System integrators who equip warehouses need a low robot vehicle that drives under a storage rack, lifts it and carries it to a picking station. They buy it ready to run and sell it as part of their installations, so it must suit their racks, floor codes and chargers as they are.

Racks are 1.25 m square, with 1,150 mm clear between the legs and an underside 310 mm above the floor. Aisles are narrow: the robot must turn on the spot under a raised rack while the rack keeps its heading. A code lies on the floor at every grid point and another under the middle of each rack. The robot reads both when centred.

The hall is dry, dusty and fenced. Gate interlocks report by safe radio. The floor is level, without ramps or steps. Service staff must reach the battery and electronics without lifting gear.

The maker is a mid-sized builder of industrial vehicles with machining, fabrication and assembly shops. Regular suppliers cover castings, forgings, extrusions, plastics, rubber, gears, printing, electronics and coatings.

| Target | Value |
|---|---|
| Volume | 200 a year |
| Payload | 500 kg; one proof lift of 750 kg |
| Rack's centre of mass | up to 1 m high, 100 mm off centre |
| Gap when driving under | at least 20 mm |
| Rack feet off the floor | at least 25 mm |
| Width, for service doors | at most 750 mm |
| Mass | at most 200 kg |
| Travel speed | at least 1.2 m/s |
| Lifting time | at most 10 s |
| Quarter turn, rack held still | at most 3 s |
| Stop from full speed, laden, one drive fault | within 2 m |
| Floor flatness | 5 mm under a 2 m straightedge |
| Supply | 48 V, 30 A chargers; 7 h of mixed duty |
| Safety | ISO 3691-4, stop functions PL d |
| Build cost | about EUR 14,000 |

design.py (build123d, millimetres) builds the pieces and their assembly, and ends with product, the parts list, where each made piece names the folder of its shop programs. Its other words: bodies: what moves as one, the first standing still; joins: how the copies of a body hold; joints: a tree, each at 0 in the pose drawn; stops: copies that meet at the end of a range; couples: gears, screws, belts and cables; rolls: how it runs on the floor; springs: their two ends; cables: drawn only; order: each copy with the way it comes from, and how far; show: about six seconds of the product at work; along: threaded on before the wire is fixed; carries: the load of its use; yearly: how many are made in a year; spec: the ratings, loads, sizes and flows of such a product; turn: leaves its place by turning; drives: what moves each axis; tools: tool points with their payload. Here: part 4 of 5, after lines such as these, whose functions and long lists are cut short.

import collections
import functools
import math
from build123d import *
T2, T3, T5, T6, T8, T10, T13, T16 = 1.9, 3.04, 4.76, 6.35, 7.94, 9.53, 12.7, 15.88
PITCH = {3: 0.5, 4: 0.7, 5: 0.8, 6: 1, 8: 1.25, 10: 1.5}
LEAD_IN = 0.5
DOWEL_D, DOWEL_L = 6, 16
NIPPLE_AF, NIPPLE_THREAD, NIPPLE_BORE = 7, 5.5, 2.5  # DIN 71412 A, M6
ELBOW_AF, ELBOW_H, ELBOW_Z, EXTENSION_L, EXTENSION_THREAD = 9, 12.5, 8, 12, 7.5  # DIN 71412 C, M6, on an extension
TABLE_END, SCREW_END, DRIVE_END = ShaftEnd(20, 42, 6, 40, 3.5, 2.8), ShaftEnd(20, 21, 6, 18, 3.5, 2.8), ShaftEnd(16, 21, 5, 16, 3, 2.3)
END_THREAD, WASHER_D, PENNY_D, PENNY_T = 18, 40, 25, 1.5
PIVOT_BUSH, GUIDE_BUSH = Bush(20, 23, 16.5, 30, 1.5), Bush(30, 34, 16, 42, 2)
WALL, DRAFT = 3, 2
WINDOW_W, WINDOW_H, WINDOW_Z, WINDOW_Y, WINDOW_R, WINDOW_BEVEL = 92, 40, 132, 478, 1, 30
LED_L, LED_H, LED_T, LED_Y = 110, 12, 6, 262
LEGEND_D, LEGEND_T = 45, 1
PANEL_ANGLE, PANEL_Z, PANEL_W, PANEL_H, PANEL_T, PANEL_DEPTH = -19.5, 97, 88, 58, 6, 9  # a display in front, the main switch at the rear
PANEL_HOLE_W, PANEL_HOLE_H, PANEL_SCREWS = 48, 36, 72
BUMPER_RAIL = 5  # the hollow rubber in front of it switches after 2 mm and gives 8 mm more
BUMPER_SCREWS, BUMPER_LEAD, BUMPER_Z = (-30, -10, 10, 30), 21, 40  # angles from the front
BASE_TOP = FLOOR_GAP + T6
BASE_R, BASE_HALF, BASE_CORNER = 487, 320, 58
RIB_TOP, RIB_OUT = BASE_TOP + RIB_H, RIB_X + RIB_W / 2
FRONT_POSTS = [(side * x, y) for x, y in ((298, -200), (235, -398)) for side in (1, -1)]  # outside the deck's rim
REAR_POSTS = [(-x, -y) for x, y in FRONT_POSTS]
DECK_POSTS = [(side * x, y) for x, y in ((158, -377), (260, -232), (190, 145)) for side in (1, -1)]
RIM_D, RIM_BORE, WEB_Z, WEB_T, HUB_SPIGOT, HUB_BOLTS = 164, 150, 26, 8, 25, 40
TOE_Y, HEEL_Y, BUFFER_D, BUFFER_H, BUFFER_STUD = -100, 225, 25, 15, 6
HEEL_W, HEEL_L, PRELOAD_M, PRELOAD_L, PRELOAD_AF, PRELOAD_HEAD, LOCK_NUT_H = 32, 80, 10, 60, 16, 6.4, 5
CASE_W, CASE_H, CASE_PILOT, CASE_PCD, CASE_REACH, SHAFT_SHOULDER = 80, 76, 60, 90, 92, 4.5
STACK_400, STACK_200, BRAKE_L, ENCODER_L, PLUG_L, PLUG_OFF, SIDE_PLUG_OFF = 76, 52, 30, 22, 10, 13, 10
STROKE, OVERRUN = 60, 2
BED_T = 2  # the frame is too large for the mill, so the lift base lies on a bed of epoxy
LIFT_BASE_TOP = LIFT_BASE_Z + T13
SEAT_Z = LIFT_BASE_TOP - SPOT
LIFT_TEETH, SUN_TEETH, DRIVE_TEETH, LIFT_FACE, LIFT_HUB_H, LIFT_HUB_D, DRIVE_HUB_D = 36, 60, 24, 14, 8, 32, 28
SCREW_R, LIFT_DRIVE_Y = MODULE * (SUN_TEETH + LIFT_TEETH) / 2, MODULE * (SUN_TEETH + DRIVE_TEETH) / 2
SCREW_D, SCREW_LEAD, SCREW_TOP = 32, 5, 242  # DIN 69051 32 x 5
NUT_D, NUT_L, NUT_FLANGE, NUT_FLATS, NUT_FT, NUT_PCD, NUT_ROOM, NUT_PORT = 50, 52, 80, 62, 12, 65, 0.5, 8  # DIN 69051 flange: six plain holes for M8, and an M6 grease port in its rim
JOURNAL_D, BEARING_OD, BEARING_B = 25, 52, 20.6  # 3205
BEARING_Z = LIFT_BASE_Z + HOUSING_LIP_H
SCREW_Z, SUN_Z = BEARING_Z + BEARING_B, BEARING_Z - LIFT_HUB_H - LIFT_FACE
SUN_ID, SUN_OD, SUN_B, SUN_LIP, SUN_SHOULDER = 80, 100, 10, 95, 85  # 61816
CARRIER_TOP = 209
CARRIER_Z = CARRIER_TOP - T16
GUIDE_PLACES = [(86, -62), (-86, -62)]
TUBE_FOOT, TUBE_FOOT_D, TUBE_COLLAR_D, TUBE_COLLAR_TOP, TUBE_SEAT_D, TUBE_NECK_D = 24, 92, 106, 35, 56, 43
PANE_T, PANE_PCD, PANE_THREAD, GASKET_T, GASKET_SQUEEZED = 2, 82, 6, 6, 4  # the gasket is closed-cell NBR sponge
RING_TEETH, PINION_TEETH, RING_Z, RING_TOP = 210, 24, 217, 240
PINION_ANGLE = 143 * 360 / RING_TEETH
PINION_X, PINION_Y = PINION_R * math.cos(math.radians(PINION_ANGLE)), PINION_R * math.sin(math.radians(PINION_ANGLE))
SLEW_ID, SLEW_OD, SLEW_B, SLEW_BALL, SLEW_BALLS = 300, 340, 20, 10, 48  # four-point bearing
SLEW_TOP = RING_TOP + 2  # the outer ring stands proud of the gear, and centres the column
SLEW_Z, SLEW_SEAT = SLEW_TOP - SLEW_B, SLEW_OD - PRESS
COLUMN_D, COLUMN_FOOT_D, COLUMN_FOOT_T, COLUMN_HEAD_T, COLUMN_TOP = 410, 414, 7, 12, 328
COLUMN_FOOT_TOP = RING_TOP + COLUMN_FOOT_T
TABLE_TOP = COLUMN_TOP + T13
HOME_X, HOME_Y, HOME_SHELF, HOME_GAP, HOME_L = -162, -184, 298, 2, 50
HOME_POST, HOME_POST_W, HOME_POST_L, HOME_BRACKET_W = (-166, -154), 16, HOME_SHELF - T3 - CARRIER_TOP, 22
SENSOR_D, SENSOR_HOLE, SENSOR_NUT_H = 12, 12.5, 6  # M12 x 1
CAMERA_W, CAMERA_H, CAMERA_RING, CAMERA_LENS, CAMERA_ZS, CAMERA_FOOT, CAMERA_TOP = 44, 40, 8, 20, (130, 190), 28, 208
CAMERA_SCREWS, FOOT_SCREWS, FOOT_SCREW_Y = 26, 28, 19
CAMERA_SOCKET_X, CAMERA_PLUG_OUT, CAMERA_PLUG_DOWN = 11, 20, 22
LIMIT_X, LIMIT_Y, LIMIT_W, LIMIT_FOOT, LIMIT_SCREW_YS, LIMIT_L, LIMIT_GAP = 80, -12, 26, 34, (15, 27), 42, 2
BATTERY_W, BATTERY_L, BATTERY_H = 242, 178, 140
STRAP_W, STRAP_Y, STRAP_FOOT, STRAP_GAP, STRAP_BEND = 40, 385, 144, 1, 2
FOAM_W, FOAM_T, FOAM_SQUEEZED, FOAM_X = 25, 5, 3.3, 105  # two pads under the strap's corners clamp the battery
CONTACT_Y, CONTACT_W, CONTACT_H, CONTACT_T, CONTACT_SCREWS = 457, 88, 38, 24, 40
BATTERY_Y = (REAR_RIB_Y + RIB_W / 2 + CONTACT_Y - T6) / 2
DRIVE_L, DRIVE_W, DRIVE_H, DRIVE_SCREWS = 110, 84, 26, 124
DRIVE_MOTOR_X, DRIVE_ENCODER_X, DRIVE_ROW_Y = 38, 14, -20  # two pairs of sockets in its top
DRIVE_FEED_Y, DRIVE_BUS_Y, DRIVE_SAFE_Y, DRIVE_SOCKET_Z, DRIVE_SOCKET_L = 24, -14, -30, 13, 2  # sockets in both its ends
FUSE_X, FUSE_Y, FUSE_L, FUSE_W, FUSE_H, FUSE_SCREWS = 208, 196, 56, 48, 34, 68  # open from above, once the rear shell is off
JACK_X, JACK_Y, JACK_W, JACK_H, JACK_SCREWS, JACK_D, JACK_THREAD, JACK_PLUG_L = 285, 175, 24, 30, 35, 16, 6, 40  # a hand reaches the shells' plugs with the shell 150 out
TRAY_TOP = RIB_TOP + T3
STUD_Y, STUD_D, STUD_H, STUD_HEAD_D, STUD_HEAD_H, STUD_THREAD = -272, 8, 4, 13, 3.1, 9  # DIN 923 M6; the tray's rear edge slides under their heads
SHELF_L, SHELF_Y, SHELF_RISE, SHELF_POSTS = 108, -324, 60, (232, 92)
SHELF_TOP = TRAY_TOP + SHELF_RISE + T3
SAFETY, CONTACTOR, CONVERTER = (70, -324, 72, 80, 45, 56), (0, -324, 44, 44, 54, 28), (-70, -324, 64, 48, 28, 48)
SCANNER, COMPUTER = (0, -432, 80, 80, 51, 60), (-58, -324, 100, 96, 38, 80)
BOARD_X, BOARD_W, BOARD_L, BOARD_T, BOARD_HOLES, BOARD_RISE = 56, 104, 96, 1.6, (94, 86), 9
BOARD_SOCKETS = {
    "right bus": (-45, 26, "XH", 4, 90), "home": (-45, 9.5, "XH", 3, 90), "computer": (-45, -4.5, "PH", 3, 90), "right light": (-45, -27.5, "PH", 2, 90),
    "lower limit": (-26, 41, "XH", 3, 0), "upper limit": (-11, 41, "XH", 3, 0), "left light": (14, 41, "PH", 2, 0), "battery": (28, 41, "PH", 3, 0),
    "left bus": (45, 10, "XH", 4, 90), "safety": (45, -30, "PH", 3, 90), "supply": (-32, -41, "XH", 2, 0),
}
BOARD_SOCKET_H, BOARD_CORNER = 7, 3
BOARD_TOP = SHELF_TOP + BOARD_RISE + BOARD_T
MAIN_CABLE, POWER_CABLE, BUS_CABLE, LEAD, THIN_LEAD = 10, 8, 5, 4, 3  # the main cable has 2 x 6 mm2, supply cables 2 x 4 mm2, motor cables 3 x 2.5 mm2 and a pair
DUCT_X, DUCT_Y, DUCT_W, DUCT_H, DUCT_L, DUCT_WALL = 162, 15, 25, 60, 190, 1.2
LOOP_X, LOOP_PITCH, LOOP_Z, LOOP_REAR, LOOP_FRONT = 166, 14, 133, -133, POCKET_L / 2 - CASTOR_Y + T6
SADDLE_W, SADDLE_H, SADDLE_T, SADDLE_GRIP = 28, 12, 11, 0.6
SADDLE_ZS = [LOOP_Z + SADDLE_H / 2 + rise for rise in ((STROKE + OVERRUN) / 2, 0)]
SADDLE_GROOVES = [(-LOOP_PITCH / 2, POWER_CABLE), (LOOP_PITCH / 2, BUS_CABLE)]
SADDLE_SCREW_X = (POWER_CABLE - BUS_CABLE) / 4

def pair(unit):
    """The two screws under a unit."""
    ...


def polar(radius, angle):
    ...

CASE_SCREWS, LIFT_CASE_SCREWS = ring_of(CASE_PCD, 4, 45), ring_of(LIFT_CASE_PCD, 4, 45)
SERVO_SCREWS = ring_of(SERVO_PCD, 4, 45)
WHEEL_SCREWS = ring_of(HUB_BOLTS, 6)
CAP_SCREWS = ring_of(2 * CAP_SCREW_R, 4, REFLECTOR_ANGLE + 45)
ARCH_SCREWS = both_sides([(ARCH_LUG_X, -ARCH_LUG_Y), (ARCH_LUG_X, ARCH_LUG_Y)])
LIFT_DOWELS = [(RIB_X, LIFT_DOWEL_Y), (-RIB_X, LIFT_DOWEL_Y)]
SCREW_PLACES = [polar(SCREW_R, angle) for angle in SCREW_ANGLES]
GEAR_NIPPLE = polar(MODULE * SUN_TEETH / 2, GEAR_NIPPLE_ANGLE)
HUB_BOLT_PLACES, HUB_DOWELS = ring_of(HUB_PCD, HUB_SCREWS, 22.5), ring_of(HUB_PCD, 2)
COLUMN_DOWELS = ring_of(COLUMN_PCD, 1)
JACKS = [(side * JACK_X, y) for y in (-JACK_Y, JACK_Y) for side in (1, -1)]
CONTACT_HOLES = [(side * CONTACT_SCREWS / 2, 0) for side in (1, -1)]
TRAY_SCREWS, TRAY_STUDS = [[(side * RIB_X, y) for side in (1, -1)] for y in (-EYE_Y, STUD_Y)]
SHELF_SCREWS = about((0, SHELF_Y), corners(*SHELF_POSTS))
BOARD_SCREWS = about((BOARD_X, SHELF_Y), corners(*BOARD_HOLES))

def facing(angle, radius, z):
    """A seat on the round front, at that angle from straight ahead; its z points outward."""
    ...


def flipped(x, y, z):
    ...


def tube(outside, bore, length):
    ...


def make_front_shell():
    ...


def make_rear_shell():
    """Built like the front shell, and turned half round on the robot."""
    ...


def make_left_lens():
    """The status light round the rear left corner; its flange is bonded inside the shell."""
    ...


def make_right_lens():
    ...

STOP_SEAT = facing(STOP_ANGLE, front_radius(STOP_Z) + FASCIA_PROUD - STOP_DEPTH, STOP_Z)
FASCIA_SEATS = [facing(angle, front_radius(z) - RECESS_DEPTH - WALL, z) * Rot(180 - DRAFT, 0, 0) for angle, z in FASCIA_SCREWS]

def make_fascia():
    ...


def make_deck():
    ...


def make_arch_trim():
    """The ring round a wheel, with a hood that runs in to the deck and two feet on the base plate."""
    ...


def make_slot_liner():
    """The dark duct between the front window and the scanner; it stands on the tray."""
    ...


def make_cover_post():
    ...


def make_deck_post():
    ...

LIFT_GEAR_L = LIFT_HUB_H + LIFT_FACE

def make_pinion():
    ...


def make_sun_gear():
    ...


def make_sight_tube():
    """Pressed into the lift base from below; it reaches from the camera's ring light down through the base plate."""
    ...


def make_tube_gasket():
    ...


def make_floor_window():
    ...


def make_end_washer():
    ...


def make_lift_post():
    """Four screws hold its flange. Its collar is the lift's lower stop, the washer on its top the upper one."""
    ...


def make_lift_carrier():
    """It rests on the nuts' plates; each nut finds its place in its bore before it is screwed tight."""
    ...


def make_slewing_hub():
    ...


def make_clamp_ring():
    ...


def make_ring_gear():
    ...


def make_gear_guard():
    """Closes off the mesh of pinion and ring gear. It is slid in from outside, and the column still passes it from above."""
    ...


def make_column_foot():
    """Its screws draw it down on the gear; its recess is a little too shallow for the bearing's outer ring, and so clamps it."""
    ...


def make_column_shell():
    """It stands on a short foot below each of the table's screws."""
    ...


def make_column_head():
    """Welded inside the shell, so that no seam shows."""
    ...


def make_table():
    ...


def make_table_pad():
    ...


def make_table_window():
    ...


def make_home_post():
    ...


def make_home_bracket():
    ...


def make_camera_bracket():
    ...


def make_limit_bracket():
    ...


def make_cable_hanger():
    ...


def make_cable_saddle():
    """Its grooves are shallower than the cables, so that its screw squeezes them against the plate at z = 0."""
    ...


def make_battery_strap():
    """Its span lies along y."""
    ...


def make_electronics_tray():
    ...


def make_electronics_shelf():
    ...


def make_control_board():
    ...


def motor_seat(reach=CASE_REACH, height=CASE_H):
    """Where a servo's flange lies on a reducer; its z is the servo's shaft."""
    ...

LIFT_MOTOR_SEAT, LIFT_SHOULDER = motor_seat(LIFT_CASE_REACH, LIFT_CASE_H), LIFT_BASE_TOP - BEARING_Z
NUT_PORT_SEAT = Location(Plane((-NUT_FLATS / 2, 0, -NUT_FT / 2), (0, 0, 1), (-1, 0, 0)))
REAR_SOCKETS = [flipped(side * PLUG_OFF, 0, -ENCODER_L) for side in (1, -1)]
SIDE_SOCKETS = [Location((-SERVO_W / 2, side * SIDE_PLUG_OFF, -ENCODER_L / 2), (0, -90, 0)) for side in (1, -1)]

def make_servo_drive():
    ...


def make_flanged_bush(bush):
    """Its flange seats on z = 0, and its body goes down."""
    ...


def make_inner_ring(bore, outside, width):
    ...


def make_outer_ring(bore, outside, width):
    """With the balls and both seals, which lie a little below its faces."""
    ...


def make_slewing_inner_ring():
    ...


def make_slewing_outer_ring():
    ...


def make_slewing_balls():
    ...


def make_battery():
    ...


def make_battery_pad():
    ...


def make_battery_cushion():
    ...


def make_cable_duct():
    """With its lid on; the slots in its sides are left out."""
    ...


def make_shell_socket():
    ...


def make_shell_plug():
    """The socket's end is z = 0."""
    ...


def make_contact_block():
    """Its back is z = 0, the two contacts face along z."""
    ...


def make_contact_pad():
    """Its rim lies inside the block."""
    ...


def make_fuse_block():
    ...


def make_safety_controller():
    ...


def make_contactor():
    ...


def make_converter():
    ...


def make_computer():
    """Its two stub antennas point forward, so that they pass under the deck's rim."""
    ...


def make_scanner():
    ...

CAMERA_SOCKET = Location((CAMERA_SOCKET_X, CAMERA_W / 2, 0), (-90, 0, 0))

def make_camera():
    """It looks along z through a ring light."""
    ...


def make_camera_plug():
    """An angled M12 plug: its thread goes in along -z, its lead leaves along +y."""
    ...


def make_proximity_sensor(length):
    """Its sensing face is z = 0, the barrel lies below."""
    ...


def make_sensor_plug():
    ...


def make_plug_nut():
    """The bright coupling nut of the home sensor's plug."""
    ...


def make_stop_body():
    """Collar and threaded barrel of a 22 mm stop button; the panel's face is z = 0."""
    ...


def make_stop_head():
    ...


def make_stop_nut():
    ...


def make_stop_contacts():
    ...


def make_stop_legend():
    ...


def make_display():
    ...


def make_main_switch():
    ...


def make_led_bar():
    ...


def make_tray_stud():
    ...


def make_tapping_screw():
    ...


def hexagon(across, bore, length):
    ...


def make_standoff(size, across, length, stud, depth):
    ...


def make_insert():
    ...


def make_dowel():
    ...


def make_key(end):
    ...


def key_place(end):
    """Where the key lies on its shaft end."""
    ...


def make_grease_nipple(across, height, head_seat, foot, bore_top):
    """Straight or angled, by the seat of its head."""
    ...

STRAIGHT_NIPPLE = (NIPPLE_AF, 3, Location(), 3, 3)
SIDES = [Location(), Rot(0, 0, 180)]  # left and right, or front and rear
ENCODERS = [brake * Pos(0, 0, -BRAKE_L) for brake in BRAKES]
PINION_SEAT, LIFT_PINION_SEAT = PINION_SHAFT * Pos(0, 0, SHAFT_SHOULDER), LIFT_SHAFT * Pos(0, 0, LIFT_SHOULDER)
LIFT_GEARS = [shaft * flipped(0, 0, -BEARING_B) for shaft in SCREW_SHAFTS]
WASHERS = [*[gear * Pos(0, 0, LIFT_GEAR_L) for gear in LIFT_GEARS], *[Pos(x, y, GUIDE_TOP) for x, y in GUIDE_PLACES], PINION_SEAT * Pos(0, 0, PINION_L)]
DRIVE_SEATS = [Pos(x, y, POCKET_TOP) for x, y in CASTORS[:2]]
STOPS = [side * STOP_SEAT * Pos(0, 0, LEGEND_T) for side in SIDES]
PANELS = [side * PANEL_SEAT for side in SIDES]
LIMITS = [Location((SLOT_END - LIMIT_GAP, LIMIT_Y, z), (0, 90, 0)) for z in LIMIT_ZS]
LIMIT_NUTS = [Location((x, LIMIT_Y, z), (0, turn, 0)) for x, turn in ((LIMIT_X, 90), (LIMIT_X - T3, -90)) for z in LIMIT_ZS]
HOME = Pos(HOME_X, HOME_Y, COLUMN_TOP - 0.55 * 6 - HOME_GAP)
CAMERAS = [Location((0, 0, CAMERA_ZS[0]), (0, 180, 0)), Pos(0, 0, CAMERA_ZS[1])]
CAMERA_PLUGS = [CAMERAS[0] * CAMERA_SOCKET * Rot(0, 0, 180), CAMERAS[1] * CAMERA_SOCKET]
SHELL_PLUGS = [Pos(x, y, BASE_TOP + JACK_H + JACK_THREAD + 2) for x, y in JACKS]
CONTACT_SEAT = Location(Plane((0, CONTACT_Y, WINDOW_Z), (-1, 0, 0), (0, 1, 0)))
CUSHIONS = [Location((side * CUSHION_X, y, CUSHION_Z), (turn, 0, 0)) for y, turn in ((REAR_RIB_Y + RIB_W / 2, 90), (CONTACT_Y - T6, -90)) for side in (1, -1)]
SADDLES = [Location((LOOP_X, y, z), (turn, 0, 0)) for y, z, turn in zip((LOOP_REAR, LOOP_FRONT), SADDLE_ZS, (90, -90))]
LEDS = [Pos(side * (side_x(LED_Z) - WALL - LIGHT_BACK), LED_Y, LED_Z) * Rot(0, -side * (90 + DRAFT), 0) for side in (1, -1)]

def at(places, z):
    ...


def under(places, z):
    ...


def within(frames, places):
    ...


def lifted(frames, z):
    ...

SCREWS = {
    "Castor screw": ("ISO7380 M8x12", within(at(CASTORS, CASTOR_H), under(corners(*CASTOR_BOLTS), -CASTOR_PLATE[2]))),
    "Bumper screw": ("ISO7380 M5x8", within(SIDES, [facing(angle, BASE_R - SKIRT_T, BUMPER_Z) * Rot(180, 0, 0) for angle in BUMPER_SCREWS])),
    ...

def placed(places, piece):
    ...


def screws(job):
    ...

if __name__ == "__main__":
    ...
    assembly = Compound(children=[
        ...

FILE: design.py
        *placed(within(lifted(LIFT_GEARS, -LEAD_IN), [key_place(SCREW_END)]), make_key(SCREW_END)),  # Key
        LIFT_PINION_SEAT * key_place(DRIVE_END) * make_key(DRIVE_END),  # Lift pinion key-1
        PINION_SEAT * key_place(TABLE_END) * make_key(TABLE_END),  # Pinion key-1
        *placed(WASHERS, make_end_washer()),  # End washer
        LIFT_PINION_SEAT * Pos(0, 0, LIFT_GEAR_L) * tube(PENNY_D, 5.3, PENNY_T),  # Penny washer-1
        Location() * make_sight_tube(),  # Sight tube-1

        Pos(0, 0, SUN_Z) * make_inner_ring(SUN_ID, SUN_OD, SUN_B),  # Sun bearing inner ring-1
        Pos(0, 0, SUN_Z) * make_outer_ring(SUN_ID, SUN_OD, SUN_B),  # Sun bearing outer ring-1
        Pos(0, 0, SUN_Z) * make_sun_gear(),  # Sun gear-1
        Pos(0, 0, BASE_TOP) * make_tube_gasket(),  # Tube gasket-1
        Pos(0, 0, TUBE_FOOT - PANE_T) * make_floor_window(),  # Floor window-1
        *placed(at(GUIDE_PLACES, SEAT_Z), make_lift_post()),  # Lift post
        *placed(under(GUIDE_PLACES, CARRIER_Z), make_flanged_bush(GUIDE_BUSH)),  # Lift bush
        Pos(0, 0, CARRIER_Z) * make_lift_carrier(),  # Lift carrier-1
        Pos(*GEAR_NIPPLE, LIFT_BASE_TOP) * make_grease_nipple(*STRAIGHT_NIPPLE),  # Grease nipple-1
        flipped(LOOP_X, LOOP_REAR, CARRIER_Z) * make_cable_hanger(),  # Cable hanger-1
        *placed(SADDLES, make_cable_saddle()),  # Cable saddle
        SADDLES[0] * flipped(SADDLE_SCREW_X, 0, -T3) * hexagon(7, 4, 3.2),  # Saddle nut-1
        *placed(at(LIFT_DOWELS, RIB_TOP + (BED_T - DOWEL_L) / 2) + at(HUB_DOWELS, CARRIER_TOP - DOWEL_L / 2) + at(COLUMN_DOWELS, COLUMN_FOOT_TOP - DOWEL_L), make_dowel()),  # Dowel

        Pos(0, 0, CARRIER_TOP) * make_slewing_hub(),  # Slewing hub-1
        Pos(0, 0, SLEW_Z) * make_slewing_inner_ring(),  # Slewing inner ring-1
        Pos(0, 0, SLEW_Z) * make_slewing_balls(),  # Slewing balls-1
        Pos(0, 0, SLEW_Z) * make_slewing_outer_ring(),  # Slewing outer ring-1
        Pos(0, 0, SLEW_TOP) * make_clamp_ring(),  # Clamp ring-1
        Pos(0, 0, RING_Z) * make_ring_gear(),  # Ring gear-1
        PINION_SEAT * make_pinion(),  # Pinion-1
        Rot(0, 0, PINION_ANGLE) * make_gear_guard(),  # Gear guard-1
        Pos(0, 0, RING_TOP) * make_column_foot(),  # Column foot-1
        Pos(0, 0, COLUMN_FOOT_TOP) * make_column_shell(),  # Column shell-1
        Pos(0, 0, COLUMN_TOP - COLUMN_HEAD_T) * make_column_head(),  # Column head-1
        Pos(0, 0, COLUMN_TOP) * make_table(),  # Table-1
        Pos(0, 0, TABLE_TOP) * make_table_pad(),  # Table pad-1
        Pos(0, 0, TABLE_TOP - PANE_T - 0.5) * make_table_window(),  # Table window-1

        Pos(*HOME_POST, CARRIER_TOP) * make_home_post(),  # Home post-1
        Pos(0, 0, HOME_SHELF - T3) * make_home_bracket(),  # Home bracket-1
        HOME * make_proximity_sensor(HOME_L),  # Home sensor-1
        HOME * Pos(0, 0, -HOME_L) * make_sensor_plug(),  # Sensor plug-1
        HOME * Pos(0, 0, -HOME_L) * make_plug_nut(),  # Plug nut-1
        Location((LIMIT_X, LIMIT_Y, LIFT_BASE_TOP), (0, 0, -90)) * make_limit_bracket(),  # Limit bracket-1
        *placed(LIMITS, make_proximity_sensor(LIMIT_L)),  # Limit sensor
        *placed([Pos(HOME_X, HOME_Y, HOME_SHELF), flipped(HOME_X, HOME_Y, HOME_SHELF - T3), *LIMIT_NUTS], hexagon(18, SENSOR_D, SENSOR_NUT_H)),  # Sensor nut
        Pos(0, -CAMERA_W / 2, LIFT_BASE_TOP) * make_camera_bracket(),  # Camera bracket-1
        *placed(CAMERAS, make_camera()),  # Camera
        *placed(CAMERA_PLUGS, make_camera_plug()),  # Camera plug

        Pos(0, BATTERY_Y, BASE_TOP) * make_battery(),  # Battery-1
        Location((0, STRAP_Y, RIB_TOP), (0, 0, 90)) * make_battery_strap(),  # Battery strap-1
        *placed(at([(FOAM_X, STRAP_Y), (-FOAM_X, STRAP_Y)], BASE_TOP + BATTERY_H + FOAM_SQUEEZED), make_battery_pad()),  # Battery pad
        *placed(at([(DUCT_X, DUCT_Y), (-DUCT_X, DUCT_Y)], BASE_TOP), make_cable_duct()),  # Cable duct
        *placed(at(JACKS, BASE_TOP), make_shell_socket()),  # Shell socket
        *placed(SHELL_PLUGS, make_shell_plug()),  # Shell plug
        *placed(CUSHIONS, make_battery_cushion()),  # Battery cushion
        CONTACT_SEAT * make_contact_block(),  # Charging block-1
        CONTACT_SEAT * Pos(CONTACT_W / 4, 0, CONTACT_T) * make_contact_pad(),  # Plus contact-1
        CONTACT_SEAT * Pos(-CONTACT_W / 4, 0, CONTACT_T) * make_contact_pad(),  # Minus contact-1
        *placed(DRIVE_SEATS, make_servo_drive()),  # Servo drive
        Pos(FUSE_X, FUSE_Y, BASE_TOP) * make_fuse_block(),  # Fuse block-1
        Pos(0, 0, RIB_TOP) * make_electronics_tray(),  # Electronics tray-1
        *placed(at(TRAY_STUDS, RIB_TOP), make_tray_stud()),  # Tray stud
        Pos(*SAFETY[:2], TRAY_TOP) * make_safety_controller(),  # Safety controller-1
        Pos(*CONTACTOR[:2], TRAY_TOP) * make_contactor(),  # Contactor-1
        Pos(*CONVERTER[:2], TRAY_TOP) * make_converter(),  # Converter-1
        Pos(*SCANNER[:2], TRAY_TOP) * make_scanner(),  # Scanner-1
        *placed(at(SHELF_SCREWS, TRAY_TOP), hexagon(7, 4, SHELF_RISE)),  # Shelf standoff
        Pos(0, 0, SHELF_TOP - T3) * make_electronics_shelf(),  # Electronics shelf-1
        Pos(*COMPUTER[:2], SHELF_TOP) * make_computer(),  # Computer-1
        *placed(at(BOARD_SCREWS, SHELF_TOP), make_standoff(3, 5.5, BOARD_RISE, 6, 6)),  # Board standoff
        Pos(BOARD_X, SHELF_Y, BOARD_TOP - BOARD_T) * make_control_board(),  # Control board-1
        Location() * make_slot_liner(),  # Slot liner-1

        *placed(at(FRONT_POSTS + REAR_POSTS, BASE_TOP), make_cover_post()),  # Cover post
        *placed(at(DECK_POSTS, BASE_TOP), make_deck_post()),  # Deck post
        SIDES[0] * make_front_shell(),  # Front shell-1
        SIDES[1] * make_rear_shell(),  # Rear shell-1
        *placed(SIDES, make_fascia()),  # Fascia
        *placed(within(SIDES, FASCIA_SEATS), make_tapping_screw()),  # Fascia screw
        *placed(within(SIDES, [STOP_SEAT]), make_stop_legend()),  # Stop legend
        *placed(STOPS, make_stop_body()),  # Stop button body
        *placed(STOPS, make_stop_head()),  # Stop button head
        *placed(within(STOPS, [flipped(0, 0, -LEGEND_T - WALL)]), make_stop_nut()),  # Stop button nut
        *placed(lifted(STOPS, -13), make_stop_contacts()),  # Stop button contacts
        PANELS[0] * make_display(),  # Display-1
        PANELS[1] * make_main_switch(),  # Main switch-1
        Location() * make_left_lens(),  # Left lens-1
        Location() * make_right_lens(),  # Right lens-1
        *placed(LEDS, make_led_bar()),  # Light bar
        Location() * make_deck(),  # Deck-1
        *placed(SIDES, make_arch_trim()),  # Arch trim
        *placed(under(ARCH_SCREWS, BASE_TOP), make_insert()),  # Insert

        *screws("Castor screw"),  # Castor screw
        *screws("Bumper screw"),  # Bumper screw
        *screws("Servo screw"),  # Servo screw
        *screws("Wheel reducer screw"),  # Wheel reducer screw
        *screws("Gear reducer screw"),  # Gear reducer screw
        *screws("Lift reducer screw"),  # Lift reducer screw
        *screws("Wheel screw"),  # Wheel screw
        *screws("Hub cap screw"),  # Hub cap screw
        *screws("Pivot screw"),  # Pivot screw
        *screws("Housing screw"),  # Housing screw
        *screws("End screw"),  # End screw
        *screws("Pinion screw"),  # Pinion screw
        *screws("Guard screw"),  # Guard screw
        *screws("Lift pinion screw"),  # Lift pinion screw
        *screws("Lift post screw"),  # Lift post screw
        *screws("Lift base screw"),  # Lift base screw
        *screws("Levelling screw"),  # Levelling screw
        *screws("Window screw"),  # Window screw
        *screws("Bracket screw"),  # Bracket screw
        *screws("Camera screw"),  # Camera screw
        *screws("Lift nut screw"),  # Lift nut screw
        *screws("Nut flange screw"),  # Nut flange screw
        *screws("Home bracket screw"),  # Home bracket screw
        *screws("Home post screw"),  # Home post screw
        *screws("Hanger screw"),  # Hanger screw
        *screws("Saddle screw"),  # Saddle screw
        *screws("Slewing hub screw"),  # Slewing hub screw
        *screws("Column screw"),  # Column screw
        *screws("Table screw"),  # Table screw
        *screws("Home flag"),  # Home flag
        *screws("Drive screw"),  # Drive screw
        *screws("Socket screw"),  # Socket screw
        *screws("Contact screw"),  # Contact screw
        *screws("Strap screw"),  # Strap screw
        *screws("Unit screw"),  # Unit screw
        *screws("Shelf screw"),  # Shelf screw
        *screws("Board screw"),  # Board screw
        *screws("Liner screw"),  # Liner screw
        *screws("Tray screw"),  # Tray screw
        *screws("Post screw"),  # Post screw
        *screws("Panel screw"),  # Panel screw
        *screws("Rear shell screw"),  # Rear shell screw
        *screws("Front shell screw"),  # Front shell screw
        *screws("Deck screw"),  # Deck screw
        *screws("Arch screw"),  # Arch screw
    ])

# ---------------------------------------------------------------- Cables

BEND = 3.3  # radius of a bend, in diameters
ABOVE, BELOW, FRONT, REAR, LEFT, RIGHT = [0, 0, 1], [0, 0, -1], [0, -1, 0], [0, 1, 0], [1, 0, 0], [-1, 0, 0]


def rounded(corner_points, d, body="chassis"):
    """The points and directions of a cable that is laid straight from corner to corner."""
    points = [Vector(p) for p in corner_points]
    ways = [(b - a).normalized() for a, b in zip(points, points[1:])]
    run = [(points[0], ways[0])]
    for corner, before, after in zip(points[1:], ways, ways[1:]):
        reach = BEND * d * math.tan(math.radians(before.get_angle(after)) / 2)
        run += [(corner - before * reach, before), (corner + after * reach, after)]
    run.append((points[-1], ways[-1]))
    kept = [step for step, last in zip(run, [None, *run]) if not last or (step[0] - last[0]).length > 0.2]
    return [[body, [round(v, 1) for v in point], [round(v, 3) for v in way]] for point, way in kept]


def cable(d, finish, start, *run):
    """From one terminal round some corners to another."""
    return {"d": d, "finish": f"{finish} rubber", "through": rounded([*start, *run[:-1], *run[-1][::-1]], d)}


def flexing(d, finish, body, moving, *run):
    """A cable that starts on a moving body, and hangs free from there to the first of its fixed corners."""
    return {"d": d, "finish": f"{finish} rubber", "through": rounded(moving, d, body) + rounded([*run[:-1], *run[-1][::-1]], d)}


def looped(groove, finish, socket, knee_y, drive):
    """A cable of the table servo: over the top into the carrier's clamp, down round the loop, up through the standing clamp and on to the drive."""
    x, d = LOOP_X + groove[0], groove[1]
    rear, front = LOOP_REAR - (d - SADDLE_GRIP) / 2, LOOP_FRONT + (d - SADDLE_GRIP) / 2
    upper, lower = [z + SADDLE_H / 2 + BEND * d for z in SADDLE_ZS]
    moving = rounded([socket, (x, socket.Y, socket.Z), (x, knee_y, upper), (x, rear, upper), (x, rear, SADDLE_ZS[0] - SADDLE_H / 2)], d, "carrier")
    loop = [["chassis", [x, round((rear + front) / 2 + y, 1), round(LOOP_Z + z, 1)], [0, *[round(v, 3) for v in polar(1, angle - 90)]]] for angle in (-90, -135) for y, z in [polar((rear - front) / 2, angle)]]
    return {"d": d, "finish": f"{finish} rubber", "through": moving + loop + rounded([(x, front, LOOP_Z), (x, front, lower), (drive.X, drive.Y, lower), drive], d)}


def terminal(point, way, straight):
    """Where a cable ends, and its nearest corner."""
    return [Vector(point), Vector(point) + Vector(way) * straight]


def port(place, x, y, z, straight):
    """A terminal that faces along a place's z, or against it."""
    return terminal((place * Pos(x, y, z)).position, place.z_axis.direction, straight)


def on_unit(unit, way, along, z, straight):
    """A terminal in a side of a unit, so far along it from its middle."""
    x, y = [unit[k] + (way[k] * unit[2 + k] / 2 if way[k] else along) for k in (0, 1)]
    return terminal((x, y, z), way, straight)


def on_board(name, straight):
    return terminal((BOARD_X + BOARD_SOCKETS[name][0], SHELF_Y + BOARD_SOCKETS[name][1], BOARD_TOP + BOARD_SOCKET_H), ABOVE, straight)


def on_drive(k, x, straight):
    return port(DRIVE_SEATS[k], x, DRIVE_ROW_Y, DRIVE_H, straight)


def drive_end(k, y, straight):
    way = (RIGHT, LEFT)[k]
    return terminal((DRIVE_SEATS[k] * Pos(way[0] * (DRIVE_L / 2 + DRIVE_SOCKET_L), y, DRIVE_SOCKET_Z)).position, way, straight)


def on_servo(k, socket, straight):
    return port(ENCODERS[k] * (SIDE_SOCKETS if k == 3 else REAR_SOCKETS)[socket], 0, 0, PLUG_L, straight)


def on_jack(k, along, z, straight):
    return on_unit((*JACKS[k], JACK_W, JACK_W), (RIGHT, LEFT)[k % 2], along, z, straight)


def on_plug(k, x, straight):
    return port(SHELL_PLUGS[k], x, 0, JACK_PLUG_L, straight)


def on_bumper(k, straight):
    return port(SIDES[k] * facing(BUMPER_LEAD, BASE_R, BUMPER_Z), 0, 0, 0, -straight)


def on_stop(k, straight):
    return terminal((STOPS[k] * Pos(5, 19, -38)).position, ABOVE, straight)


def on_camera(k, straight):
    return port(CAMERA_PLUGS[k] * Location((0, 0, CAMERA_PLUG_OUT), (-90, 0, 0)), 0, 0, CAMERA_PLUG_DOWN, straight)


def on_light(k, straight):
    return terminal((LEDS[k] * Pos(0, -LED_L / 2, LED_T / 2)).position, FRONT, straight)


FUSES, BATTERY_FRONT = (FUSE_X, FUSE_Y, FUSE_L, FUSE_W), BATTERY_Y - BATTERY_L / 2 - 3
ARMS = [(0, 1, "left module"), (1, -1, "right module")]
cables = [
    # 48 V from the battery through the fuses and the contactor to the drives
    cable(MAIN_CABLE, "orange", terminal((BATTERY_W / 2 + 16, BATTERY_Y - 66, BASE_TOP + 124), LEFT, 71), terminal((FUSE_X, FUSE_Y + 14, BASE_TOP + FUSE_H), ABOVE, 90)),
    cable(POWER_CABLE, "orange", on_unit(FUSES, RIGHT, -14, 54, 35), (158, 134, 56), (159, -88, 73), (146, -130, 73), (146, -261, 61), on_unit(CONTACTOR, REAR, 10, 62, 29)),
    cable(POWER_CABLE, "orange", on_unit(CONTACTOR, LEFT, 14, 104, 3), (92, -298, 108), (122, -293, 108), drive_end(0, DRIVE_FEED_Y, 6)),
    cable(POWER_CABLE, "orange", on_unit(CONTACTOR, RIGHT, 14, 104, 11), (-96, -302, 106), (-125, -297, 109), drive_end(1, DRIVE_FEED_Y, 7)),
    cable(POWER_CABLE, "orange", terminal((-CONTACT_W / 2, 464, WINDOW_Z), RIGHT, 32), terminal((-76, BATTERY_Y + BATTERY_L / 2 + 7, BASE_TOP + 63), ABOVE, 8)),

    # Power and encoder cable of each servo
    *[flexing(POWER_CABLE, "orange", body, [*on_servo(k, 0, 14), (side * 228, -247, 145)], (side * 260, -327, 156), on_drive(k, side * DRIVE_MOTOR_X, 12)) for k, side, body in ARMS],
    *[flexing(BUS_CABLE, "green", body, [*on_servo(k, 1, 10), (side * 202, -244, 145)], (side * 237, -333, 156), on_drive(k, side * DRIVE_ENCODER_X, 14)) for k, side, body in ARMS],
    looped(SADDLE_GROOVES[0], "orange", on_servo(2, 1, 0)[0], -174, on_drive(0, -DRIVE_MOTOR_X, 0)[0]),
    looped(SADDLE_GROOVES[1], "green", on_servo(2, 0, 0)[0], -160, on_drive(0, -DRIVE_ENCODER_X, 0)[0]),
    cable(POWER_CABLE, "orange", on_servo(3, 0, 110), (-167, 135, 80), (-168, -150, 78), (-172, -191, 100), (-182, -294, 161), on_drive(1, DRIVE_MOTOR_X, 31)),
    cable(BUS_CABLE, "green", on_servo(3, 1, 105), (-155, 140, 76), (-170, -140, 67), (-176, -230, 84), (-195, -266, 146), on_drive(1, DRIVE_ENCODER_X, 22)),

    # 24 V and the bus
    cable(LEAD, "red", on_unit(FUSES, RIGHT, 0, 54, 35), (154, 138, 65), (153, -86, 78), (138, -120, 79), (136, -231, 61), on_unit(CONVERTER, REAR, 24, 60, 12)),
    cable(LEAD, "red", on_unit(CONVERTER, FRONT, 16, 70, 15), (-12, -389, 96), (7, -383, 145), on_board("supply", 25)),
    cable(LEAD, "red", on_unit(CONVERTER, RIGHT, 10, 68, 27), on_unit(COMPUTER, RIGHT, 10, 128, 26)),
    cable(LEAD, "red", on_unit(CONVERTER, FRONT, 26, 62, 27), on_unit(SAFETY, FRONT, -26, 62, 14)),
    cable(BUS_CABLE, "violet", on_board("left bus", 23), (125, -321, 150), drive_end(0, DRIVE_BUS_Y, 6)),
    cable(BUS_CABLE, "violet", on_board("right bus", 29), (-113, -325, 159), drive_end(1, DRIVE_BUS_Y, 6)),
    cable(LEAD, "violet", on_board("computer", 14), on_unit(COMPUTER, LEFT, -4.5, 149, 3)),
    cable(THIN_LEAD, "violet", on_board("safety", 11), (133, -355, 149), on_unit(SAFETY, LEFT, -32, 74, 27)),
    cable(THIN_LEAD, "violet", on_board("battery", 7), (92, -271, 149), (122, -256, 110), (130, -240, 72), (136, -122, 85), (153, -86, 83), (155, 118, 73), (114, 201, 110), terminal((95, BATTERY_FRONT, BASE_TOP + 100), FRONT, 29)),

    # The safety controller's outputs and inputs
    cable(BUS_CABLE, "yellow", on_unit(SAFETY, LEFT, -19, 85, 7), drive_end(0, DRIVE_SAFE_Y, 15)),
    cable(BUS_CABLE, "yellow", on_unit(SAFETY, RIGHT, -32, 86, 102), drive_end(1, DRIVE_SAFE_Y, 5)),
    cable(LEAD, "yellow", on_unit(SAFETY, RIGHT, 0, 66, 4), on_unit(CONTACTOR, LEFT, 0, 66, 4)),
    cable(LEAD, "yellow", on_unit(SAFETY, FRONT, -10, 75, 36), on_unit(SCANNER, LEFT, 32, 75, 3)),
    cable(LEAD, "yellow", on_bumper(0, 14), (142, -409, 58), (118, -390, 61), on_unit(SAFETY, FRONT, 24, 64, 7)),
    cable(LEAD, "yellow", on_jack(0, 0, 36, 16), (225, -162, 30), (149, -162, 30), (149, -162, 60), (116, -162, 60), (102, -252, 46), on_unit(SAFETY, REAR, 28, 76, 30)),
    cable(LEAD, "yellow", on_jack(2, -8, 40, 85), (169, 134, 55), (167, -86, 79), (149, -124, 81), (146, -240, 71), (126, -291, 68), on_unit(SAFETY, LEFT, 20, 68, 6)),
    cable(BUS_CABLE, "yellow", on_jack(3, -7, 40, 104), (-155, 125, 59), (-155, -257, 59), (-90, -261, 65), on_unit(SAFETY, REAR, -26, 76, 16)),
    cable(LEAD, "yellow", on_bumper(1, 60), (-153, 369, 40), (-156, 369, 116), (-168, 260, 116), (-174, 220, 40), on_jack(3, 7, 40, 70)),

    # The shells' leads: stop buttons, display, switch panel and lights
    cable(LEAD, "yellow", on_plug(0, 0, 42), (281, -225, 150), (268, -357, 146), on_stop(0, 26)),
    cable(LEAD, "blue", on_plug(1, 0, 39), (-280, -226, 150), (-268, -343, 146), (-181, -390, 112), port(PANELS[0], 0, 0, -16, -30)),
    cable(BUS_CABLE, "yellow", on_plug(2, -2, 38), (283, 250, 146), (259, 352, 140), (180, 388, 111), port(PANELS[1], 0, 0, -30, -22)),
    cable(LEAD, "yellow", on_plug(3, 2, 39), (-283, 250, 148), (-264, 338, 148), on_stop(1, 26)),
    cable(THIN_LEAD, "white", on_plug(2, 4, 12), (307, 180, 113), on_light(0, 7)),
    cable(THIN_LEAD, "white", on_plug(3, -4, 9), (-306, 181, 116), on_light(1, 7)),
    cable(THIN_LEAD, "grey", on_jack(2, 8, 36, 18), (234, 184, 70), (164, 208, 103), terminal((105, BATTERY_FRONT, BASE_TOP + 100), FRONT, 24)),
    cable(LEAD, "blue", on_jack(1, 0, 48, 11), (-195, -225, 59), (-157, -253, 65), (-137, -268, 68), (-134, -302, 102), on_unit(COMPUTER, RIGHT, 21, 140, 19)),
    cable(THIN_LEAD, "white", on_jack(2, -2, 36, 19), (234, 168, 46), (183, 160, 62), (164, 135, 75), (160, -86, 83), (143, -122, 86), (140, -256, 84), (83, -258, 86), (69, -265, 148), on_board("left light", 9)),
    cable(THIN_LEAD, "white", on_jack(3, 0, 44, 94), (-163, 135, 54), (-163, -150, 67), (-150, -249, 80), (-140, -258, 84), (-13, -262, 132), (8, -301, 170), on_board("right light", 43)),

    # Sensors and cameras
    cable(LEAD, "black", port(LIMITS[0], 0, 0, -LIMIT_L, -12), (36, -23, 100), (50, -96, 82), (32, -160, 76), (30, -194, 57), (30, -244, 44), (30, -258, 148), on_board("lower limit", 16)),
    cable(LEAD, "black", port(LIMITS[1], 0, 0, -LIMIT_L, -13), (40, -36, 118), (54, -96, 92), (43, -155, 71), (45, -174, 57), (45, -247, 53), (45, -256, 150), on_board("upper limit", 15)),
    flexing(LEAD, "black", "carrier", port(HOME, 0, 0, -HOME_L - 36, -54), (-165, -266, 143), (-154, -279, 159), (-118, -295, 173), on_board("home", 32)),
    cable(LEAD, "blue", on_camera(0, 14), (-61, 9, 92), (-141, -42, 92), (-145, -256, 125), (-130, -278, 140), on_unit(COMPUTER, RIGHT, 40, 146, 13)),
    cable(LEAD, "blue", on_camera(1, 90), (-15, 29, 78), (-51, 11, 78), (-141, -34, 78), (-145, -260, 111), (-136, -273, 122), (-127, -286, 133), on_unit(COMPUTER, RIGHT, 33, 138, 12)),
    cable(THIN_LEAD, "blue", on_unit(SCANNER, REAR, -20, 94, 10), (-49, -382, 124), on_unit(COMPUTER, FRONT, -2, 136, 10)),
]

# ---------------------------------------------------------------- Product


def copies(name, first=1, last=None):
    return [f"{name}-{k}" for k in range(first, (last or first) + 1)]


def every(job):
    return copies(job, 1, len(SCREWS[job][1]))


def share(name, each, k):
    """The k-th lot of so many copies, counted from 0."""
    return copies(name, k * each + 1, (k + 1) * each)


def made(material, finish):
    return {"material": material, "finish": finish}


def bought(name, material, finish, grams, threads=()):
    return {"bought": name, "material": material, "finish": finish, "grams": grams, **({"threads": list(threads)} if threads else {})}


def thread(place, size, depth, male=False, pitch=None):
    """A thread along -z of a place."""
    return {"male": male, "d": size, "pitch": pitch or PITCH[size], "from": list(place.position), "to": list((place * Pos(0, 0, -depth)).position)}


def unit_threads(unit):
    return [thread(flipped(x - unit[0], 0, 0), 4, 9) for x, y in pair(unit)]


def case_threads(screws, size, seat):
    return [*[thread(place, size, 14) for place in at(screws, 0)], *[thread(seat * place, 5, 11) for place in under(SERVO_SCREWS, 0)]]


STEEL, BLACK, ZINC = "mild steel S235", "#2b2c2e paint", "zinc steel"
ORANGE, GREY, DARK = "#f58a12 plastic", "#45474b plastic", "#2a2b2d plastic"
GEAR_STEEL = made("alloy steel 42CrMo4", "blackened steel")
MADE = {
    "Base plate": made("structural steel S355", BLACK), "Long rib": made(STEEL, BLACK), "Cross rib": made(STEEL, BLACK), "Side rib": made(STEEL, BLACK),
    "Skirt": made(STEEL, BLACK), "Pocket leg": made(STEEL, BLACK), "Pocket roof": made(STEEL, BLACK), "Pivot lug": made(STEEL, BLACK), "Backstop": made(STEEL, BLACK), "Lead sleeve": made("rubber NBR", "black rubber"),
    "Cover post": made("aluminium 6061-T6", "aluminium"), "Deck post": made("aluminium 6061-T6", "aluminium"),
    "Wheel carrier": made("structural steel S355", BLACK), "Heel plate": {**made("structural steel S355", BLACK), "threads": [thread(Pos(0, 0, T10), PRELOAD_M, T10)]},
    "Pivot boss": made(STEEL, BLACK), "Pivot pin": made("steel C45", "blackened steel"), "Hub cap": made("ABS", DARK),
    "Lift base": made(STEEL, ZINC), "Thrust housing": made("steel C45", "blackened steel"), "Bearing cap": made(STEEL, ZINC), "End washer": made("structural steel S355", ZINC),
    "Lift gear": GEAR_STEEL, "Sun gear": GEAR_STEEL, "Lift pinion": GEAR_STEEL, "Lift post": made("alloy steel 42CrMo4", "ground steel"), "Lift carrier": made(STEEL, ZINC),
    "Sight tube": made("aluminium 6061-T6", "aluminium"), "Tube gasket": made("foam", "black rubber"), "Floor window": made("PC", "clear"),
    "Slewing hub": made("aluminium 6061-T6", "aluminium"), "Clamp ring": made(STEEL, ZINC), "Ring gear": GEAR_STEEL, "Pinion": GEAR_STEEL,
    "Column foot": made("structural steel S355", "chrome"), "Column shell": made(STEEL, "chrome"), "Column head": made(STEEL, "chrome"),
    "Table": made("aluminium 6061-T6", BLACK), "Table pad": made("rubber NBR", "black rubber"), "Table window": made("PC", "clear"),
    "Home bracket": made(STEEL, ZINC), "Limit bracket": made(STEEL, ZINC), "Camera bracket": made(STEEL, ZINC), "Contact bracket": made(STEEL, BLACK), "Battery strap": made(STEEL, ZINC),
    "Electronics tray": made("aluminium 5052-H32", "aluminium"), "Electronics shelf": made("aluminium 5052-H32", "aluminium"), "Control board": made("FR4", "green"),
    "Front shell": made("ABS", ORANGE), "Rear shell": made("ABS", ORANGE), "Deck": made("ABS", GREY), "Fascia": made("ABS", GREY), "Arch trim": made("ABS", DARK),
    "Slot liner": made("PA12", "black plastic"), "Gear guard": made("PA12", "black plastic"), "Left lens": made("resin", "#b8ff7a plastic"), "Right lens": made("resin", "#b8ff7a plastic"),
    "Suspension spring": made("spring steel", BLACK), "Spring plunger": made("steel C45", ZINC), "Nut plate": made("structural steel S355", ZINC), "Home post": made("aluminium 6061-T6", "aluminium"),
    "Contact gusset": made(STEEL, BLACK), "Clamp lug": made(STEEL, BLACK), "Cable hanger": made(STEEL, ZINC), "Cable saddle": made("PA12", "black plastic"),
}

CASTOR = "twin-wheel AGV castor 80 x 51 polyurethane, plate 100 x 80, 100 high, 400 kg"
WHEEL = "AGV drive wheel 180 x 54, polyurethane cast and bonded on a steel hub, 500 kg"
SERVO_400 = "servo motor 60 frame 48 V 400 W 10.5 A, 1.27 N m, 3.8 N m peak, 3000 rpm, with 24 V spring brake 1.3 N m and 17-bit safety encoder"
SERVO_200 = "servo motor 60 frame 48 V 200 W 5.5 A, 0.64 N m, 3000 rpm, with 24 V spring brake 1.3 N m and 17-bit encoder"
REDUCER_20 = "right-angle planetary reducer 80, 20:1, flange output for 3 kN radial, sealed, 90 N m"
REDUCER_40 = "right-angle planetary reducer 80, 40:1, keyed shaft 20 x 42, sealed, 110 N m"
LIFT_REDUCER = "right-angle planetary reducer 60, 20:1, keyed shaft 16 x 21, sealed, 40 N m"
BALL_SCREW = "ball screw 32 x 5, rolled, with machined end and DIN 69051 flanged nut with wipers, 18.8 kN"
SCREW_BEARING = "double-row angular contact ball bearing 3205-2RS, 25 x 52 x 20.6, sealed"
SUN_BEARING = "deep groove ball bearing 61816-2RS, 80 x 100 x 10, sealed"
SLEWING = "thin section bearing 300 x 340 x 20, four-point, sealed and greased, 71 kN"
STOP = "emergency stop button 22 mm, low 30 mm head, twist release, 2 NC"
CHARGER = "AGV charging contact plate, 2 poles, 60 V 30 A"
BUMPER = bought("safety edge 36 x 18, ribbed EPDM on a bent aluminium rail with steel nuts, switches at 2 mm, 8 mm overtravel, 24 V, 2 NC, 800 long", "rubber EPDM", "#47484a rubber", 580,
                [thread(facing(angle, BASE_R + BUMPER_RAIL, BUMPER_Z), 5, BUMPER_RAIL) for angle in BUMPER_SCREWS])
M12_SOCKET = "M12 cable socket, 4 poles, keyed"
CASE_THREADS = case_threads(CASE_SCREWS, 6, motor_seat())
PANEL_THREADS = [thread(flipped(side * PANEL_SCREWS / 2, 0, 0), 3, PANEL_T - 0.4) for side in (1, -1)]
CAMERA_THREADS = [*[thread(Location((side * CAMERA_SCREWS / 2, -CAMERA_W / 2, 0), (90, 0, 0)), 4, 9) for side in (1, -1)], thread(CAMERA_SOCKET, SENSOR_D, 8, False, 1)]
BOUGHT = {
    "Castor plate": bought(CASTOR, "steel", ZINC, 420), "Castor fork": bought(CASTOR, "steel", ZINC, 380), "Castor wheel": bought(CASTOR, "polyurethane on steel", "grey", 700),
    "Front bumper": BUMPER, "Rear bumper": BUMPER,
    "Wheel hub": bought(WHEEL, "steel", "blackened steel", 2380, [thread(place, 4, WEB_T) for place in at(CAP_SCREWS, WEB_Z + WEB_T)]), "Tyre": bought(WHEEL, "polyurethane rubber", "#2a2b2d rubber", 270),
    "Pivot bush": bought("flanged composite bush 20 x 23 x 16.5, flange 30, PTFE lined", "steel, bronze and PTFE", "tin", 14),
    "Lift bush": bought("flanged composite bush 30 x 34 x 16, flange 42, PTFE lined", "steel, bronze and PTFE", "tin", 31),
    "Rocker buffer": bought("rubber stop buffer 25 x 15 with M6 stud", "rubber", "black rubber", 14, [thread(Location(), 6, BUFFER_STUD, True)]),
    "Reflector": bought("self-adhesive amber reflector 32 x 12", "acrylic", ORANGE, 1),
    "Wheel reducer case": bought(REDUCER_20, "aluminium and steel", "aluminium", 2100, CASE_THREADS), "Wheel reducer input": bought(REDUCER_20, "steel", "bright steel", 420),
    "Wheel reducer output": bought(REDUCER_20, "steel", "bright steel", 960, [thread(place, 6, 14) for place in at(WHEEL_SCREWS, WEB_Z)]),
    "Gear reducer case": bought(REDUCER_40, "aluminium and steel", "aluminium", 2100, CASE_THREADS), "Gear reducer input": bought(REDUCER_40, "steel", "bright steel", 420),

    "Gear reducer output": bought(REDUCER_40, "steel", "bright steel", 730, [thread(Pos(0, 0, SHAFT_SHOULDER + TABLE_END.length), 8, END_THREAD)]),
    "Lift reducer case": bought(LIFT_REDUCER, "aluminium and steel", "aluminium", 950, case_threads(LIFT_CASE_SCREWS, 5, LIFT_MOTOR_SEAT)), "Lift reducer input": bought(LIFT_REDUCER, "steel", "bright steel", 270),
    "Lift reducer output": bought(LIFT_REDUCER, "steel", "bright steel", 320, [thread(Pos(0, 0, LIFT_SHOULDER + DRIVE_END.length), 5, END_THREAD)]),
    "Servo stator": bought(SERVO_400, "aluminium, iron and copper", "black paint", 900), "Servo rotor": bought(SERVO_400, "steel", "bright steel", 400),
    "Servo brake": bought(SERVO_400, "steel", "blackened steel", 400), "Servo encoder": bought(SERVO_400, "aluminium", "black paint", 120),
    "Lift servo stator": bought(SERVO_200, "aluminium, iron and copper", "black paint", 580), "Lift servo rotor": bought(SERVO_200, "steel", "bright steel", 300),
    "Lift servo brake": bought(SERVO_200, "steel", "blackened steel", 400), "Lift servo encoder": bought(SERVO_200, "aluminium", "black paint", 120),
    "Lift screw": bought(BALL_SCREW, "hardened steel", "bright steel", 1140, [thread(flipped(0, 0, LEAD_IN - BEARING_B - SCREW_END.length), 8, END_THREAD)]),
    "Lift nut": bought(BALL_SCREW, "hardened steel", "ground steel", 620, [thread(NUT_PORT_SEAT, 6, NUT_PORT)]),
    "Screw bearing outer ring": bought(SCREW_BEARING, "bearing steel 100Cr6", "ground steel", 120), "Screw bearing inner ring": bought(SCREW_BEARING, "bearing steel 100Cr6", "ground steel", 60),
    "Sun bearing outer ring": bought(SUN_BEARING, "bearing steel 100Cr6", "ground steel", 90), "Sun bearing inner ring": bought(SUN_BEARING, "bearing steel 100Cr6", "ground steel", 60),
    **{name: bought(f"parallel key DIN6885 A {end.key_w} x {end.key_w} x {end.key_l}, steel C45", "steel C45", "bright steel", grams)
       for name, end, grams in (("Key", SCREW_END, 5), ("Lift pinion key", DRIVE_END, 3), ("Pinion key", TABLE_END, 11))},
    "Penny washer": bought("large or penny washer M5, 25 x 1.5", "steel", ZINC, 6),
    "Grease nipple": bought("grease nipple M6, DIN 71412 A, straight", ZINC, ZINC, 3.1, [thread(Location(), 6, NIPPLE_THREAD, True)]),
    "Angled nipple": bought("grease nipple M6, DIN 71412 C, 90 degrees", ZINC, ZINC, 8.3, [thread(Location(), 6, NIPPLE_THREAD, True)]),
    "Nipple extension": bought("lubrication extension piece M6 male to M6 female, 12 long", "brass", "brass", 6, [thread(Location(), 6, NIPPLE_THREAD, True), thread(Pos(0, 0, EXTENSION_L), 6, EXTENSION_THREAD)]),
    "Epoxy bed": bought("filled epoxy resin for chocking machinery, two-part", "epoxy resin", "grey plastic", 55),
    "Pivot shim": bought("shim ring 20 x 28 x 2, steel, DIN 988", "steel", "bright steel", 4.7),
    "Slewing inner ring": bought(SLEWING, "bearing steel", "ground steel", 912), "Slewing balls": bought(SLEWING, "steel balls in a brass cage", "brass", 276), "Slewing outer ring": bought(SLEWING, "bearing steel", "ground steel", 970),
    "Home sensor": bought("inductive proximity sensor M12 x 50 with plug end, 24 V NPN, 4 mm", "brass", "nickel", 25, [thread(Location(), SENSOR_D, HOME_L, True, 1)]),
    "Sensor plug": bought(M12_SOCKET, "TPU", "black plastic", 8), "Plug nut": bought(M12_SOCKET, "brass", "nickel", 6, [thread(Pos(0, 0, 6), SENSOR_D, 6, False, 1)]),
    "Limit sensor": bought("inductive proximity sensor M12 x 42, 24 V NPN, 4 mm", "brass", "nickel", 22, [thread(Location(), SENSOR_D, LIMIT_L, True, 1)]),
    "Camera": bought("code-reading camera with ring light, 24 V 4 W, Ethernet", "aluminium", "black paint", 170, CAMERA_THREADS),
    "Camera plug": bought("angled M12 cable plug, 8 poles, keyed", "TPU", "black plastic", 16, [thread(Location(), SENSOR_D, 7, True, 1)]),
    "Shell socket": bought("M16 socket, 14 poles, keyed, in a foot housing", "PA6-GF30 V0", "black plastic", 35, [thread(Pos(0, 0, JACK_H + JACK_THREAD + 2), JACK_D, JACK_THREAD, True, 0.75)]),
    "Shell plug": bought("M16 cable plug, 14 poles, keyed", "PA6-GF30 V0", "black plastic", 22, [thread(Location(), JACK_D, JACK_THREAD, False, 0.75)]),
    "Battery": bought("lithium iron phosphate battery 48 V 24 Ah, 60 A, with protection board, thermistor, fuse, CAN and remote switch input", "steel case", "#27415f paint", 12000),
    "Charging block": bought(CHARGER, "PA6-GF30 V0", "black plastic", 130, [thread(place, 5, 12) for place in under(CONTACT_HOLES, 0)]),
    "Plus contact": bought(CHARGER, "copper", "copper", 24), "Minus contact": bought(CHARGER, "copper", "copper", 24),
    "Servo drive": bought("two-axis servo controller 48 V, 2 x 15 A, 35 A peak, CAN, two-channel safe torque off, brake and encoder outputs", "aluminium", "black paint", 450),
    "Fuse block": bought("fuse and distribution block 58 V, fuses 30 A and 5 A", "PA6-GF30 V0", "grey plastic", 140),
    "Safety controller": bought("two-channel safety controller PL d, 24 V 5 W, with speed and ramp monitor, safe CAN input, timed outputs and manual reset", "PC", "#e6d416 plastic", 240, unit_threads(SAFETY)),
    "Contactor": bought("DC contactor 60 V 100 A with mirror contact, coil 24 V 4 W", "PBT-GF30 V0", "black plastic", 190, unit_threads(CONTACTOR)),
    "Converter": bought("DC converter 48 V to 24 V, 5 A", "aluminium", "aluminium", 170, unit_threads(CONVERTER)),
    "Scanner": bought("safety laser scanner PL d, 3 m protective field, two outputs, 24 V 4 W", "PC", "black plastic", 350, unit_threads(SCANNER)),
    "Computer": bought("fanless navigation computer 24 V 15 W, with inertial sensor, radio and two antennas", "aluminium", "#3b3e44 paint", 560, unit_threads(COMPUTER)),
    "Shelf standoff": bought("hexagon standoff M4 x 60, 7 across flats, brass", "brass", "brass", 17, [thread(Pos(0, 0, SHELF_RISE), 4, 10), thread(flipped(0, 0, 0), 4, 10)]),
    "Board standoff": bought("male-female hexagon standoff M3 x 9 + 6, 5.5 across flats, brass", "brass", "brass", 2, [thread(Location(), 3, 6, True), thread(Pos(0, 0, BOARD_RISE), 3, 6)]),
    "Battery pad": bought("self-adhesive EPDM foam pad 40 x 25 x 5", "foam", "black rubber", 1),
    "Cable duct": bought("self-adhesive wiring duct 25 x 60 with lid, 190 long", "PVC", "grey plastic", 55),
    "Battery cushion": bought("self-adhesive rubber foot 20 x 5, 6 kg", "polyurethane rubber", "black rubber", 1.5),
    "Tray stud": bought("slotted pan head screw with shoulder DIN 923 M6 x 4", "steel", ZINC, 6, [thread(Location(), 6, STUD_THREAD, True)]),
    "Stop legend": bought(f"yellow ground disc {LEGEND_D} for a 22 mm stop button", "PC", "#e6d416 plastic", 2),
    "Stop button body": bought(STOP, "pa6", "#e6d416 plastic", 14, [thread(Location(), 22, 13, True, 1.5)]), "Stop button head": bought(STOP, "pa6", "red plastic", 9),
    "Stop button nut": bought(STOP, "pa6", "grey plastic", 4, [thread(Pos(0, 0, 6), 22, 6, False, 1.5)]), "Stop button contacts": bought(STOP, "pa6", "grey plastic", 28),
    "Display": bought("status display 3 inch, panel mounting, 24 V 2 W", "PC", "#c9cfdc plastic", 70, PANEL_THREADS),
    "Main switch": bought("switch panel 60 V 2 A with main switch, reset button and hold-to-run key switch", "PA6-GF30 V0", "black plastic", 150, PANEL_THREADS),
    "Light bar": bought("self-adhesive green LED bar 110 long, 24 V 2 W", "PC", "white plastic", 12),
    "Dowel": {"bought": "ISO2338 6x16"}, "Sensor nut": {"bought": "ISO4035 M12x1", "finish": "nickel"}, "Insert": {"bought": "INSERT M4x8"}, "Fascia screw": {"bought": "TAPPING 2.2x9.5"},
    "Preload screw": {"bought": f"ISO4017 M{PRELOAD_M}x{PRELOAD_L}"}, "Lock nut": {"bought": f"ISO4035 M{PRELOAD_M}"}, "Saddle nut": {"bought": "ISO4032 M4"},
    **{job: {"bought": standard, "finish": ZINC} for job, (standard, places) in SCREWS.items()},
}

# The parts of the four gearmotors, in the order of CASES
GEARMOTORS = ("left", "right", "table", "lift")
REDUCERS = [[f"{kind} reducer {part}-{k}" for part in ("case", "input", "output")] for kind, k in (("Wheel", 1), ("Wheel", 2), ("Gear", 1), ("Lift", 1))]
MOTORS = [[f"{kind} {part}-{k}" for part in ("stator", "rotor", "brake", "encoder")] for kind, k in (("Servo", 1), ("Servo", 2), ("Servo", 3), ("Lift servo", 1))]


def standing(k):
    """What doesn't turn in a gearmotor."""
    return [REDUCERS[k][0], MOTORS[k][0], *MOTORS[k][2:], *share("Servo screw", 4, k)]


def axis_of(place):
    return [round(v, 6) for v in place.z_axis.direction]


def back_of(place):
    return [-v for v in axis_of(place)]


def upright(name, on, x, y, z):
    """A hinge about z that moves the body of its own name."""
    return {"name": name, "type": "hinge", "on": on, "moves": name, "at": [x, y, z], "axis": [0, 0, 1]}


bodies = {
    "chassis": ["Base plate-1"],
    "carrier": ["Lift carrier-1", *copies("Lift bush", 1, 2), *copies("Lift nut", 1, 3), *every("Lift nut screw"), "Lead sleeve-3", "Slewing hub-1", "Slewing inner ring-1", "Clamp ring-1",
                *every("Slewing hub screw"), *copies("Dowel", 3, 4), *standing(2), *every("Gear reducer screw"), *copies("Nut plate", 1, 3), *every("Nut flange screw"), *copies("Nipple extension", 1, 3), *copies("Angled nipple", 1, 3),
                "Gear guard-1", *every("Guard screw"), "Home post-1", "Home post screw-1", "Home bracket-1", "Home bracket screw-1", "Home sensor-1", "Sensor plug-1", "Plug nut-1", *copies("Sensor nut", 1, 2),
                "Cable hanger-1", *every("Hanger screw"), "Cable saddle-1", "Saddle screw-1", "Saddle nut-1"],
    "table": ["Ring gear-1", "Slewing outer ring-1", "Slewing balls-1", "Column foot-1", "Column shell-1", "Column head-1", *every("Column screw"), "Dowel-5", "Table-1", *every("Table screw"), "Home flag-1", "Table pad-1",
              "Table window-1", *share("Window screw", 4, 1)],
    "pinion": ["Pinion-1", REDUCERS[2][2], "Pinion key-1", "End washer-6", "Pinion screw-1"],
    "sun": ["Sun gear-1", "Sun bearing outer ring-1"],
    "lift shaft": [REDUCERS[3][2], "Lift pinion-1", "Lift pinion key-1", "Penny washer-1", "Lift pinion screw-1"],
}
joints = [
    {"name": "lift", "type": "slide", "on": "chassis", "moves": "carrier", "at": [0, 0, CARRIER_Z], "axis": [0, 0, 1], "range": [-STROKE - OVERRUN, OVERRUN]},
    {"name": "turn", "type": "hinge", "on": "carrier", "moves": "table", "at": [0, 0, SLEW_Z + SLEW_B / 2], "axis": [0, 0, 1]},
    upright("pinion", "carrier", PINION_X, PINION_Y, CARRIER_Z), upright("sun", "chassis", 0, 0, SUN_Z + SUN_B / 2), upright("lift shaft", "chassis", 0, LIFT_DRIVE_Y, LIFT_BASE_TOP),
]
couples = [{"follows": "pinion", "drive": "turn", "ratio": -RING_TEETH / PINION_TEETH, "between": ["Pinion-1", "Ring gear-1"]}]
for k, (x, y) in enumerate(SCREW_PLACES, 1):
    bodies[f"screw {k}"] = [f"{name}-{k}" for name in ("Lift screw", "Screw bearing inner ring", "Lift gear", "Key", "End washer", "End screw")]
    joints.append(upright(f"screw {k}", "chassis", x, y, BEARING_Z + BEARING_B / 2))
    couples.append({"follows": f"screw {k}", "drive": "lift", "ratio": -360 / SCREW_LEAD, "between": [f"Lift screw-{k}", f"Lift nut-{k}"], "unit": True})
couples += [*[{"follows": "sun", "drive": f"screw {k}", "ratio": -LIFT_TEETH / SUN_TEETH, "between": ["Sun gear-1", f"Lift gear-{k}"]} for k in (1, 2, 3)],
            {"follows": "lift shaft", "drive": "sun", "ratio": -SUN_TEETH / DRIVE_TEETH, "between": ["Lift pinion-1", "Sun gear-1"]}]
stops = [{"joint": "lift", "at": -STROKE - OVERRUN, "between": ["Lift bush-1", "Lift post-1"]}, {"joint": "lift", "at": OVERRUN, "between": ["Lift carrier-1", "End washer-4"]}]
rolling, springs = [], []
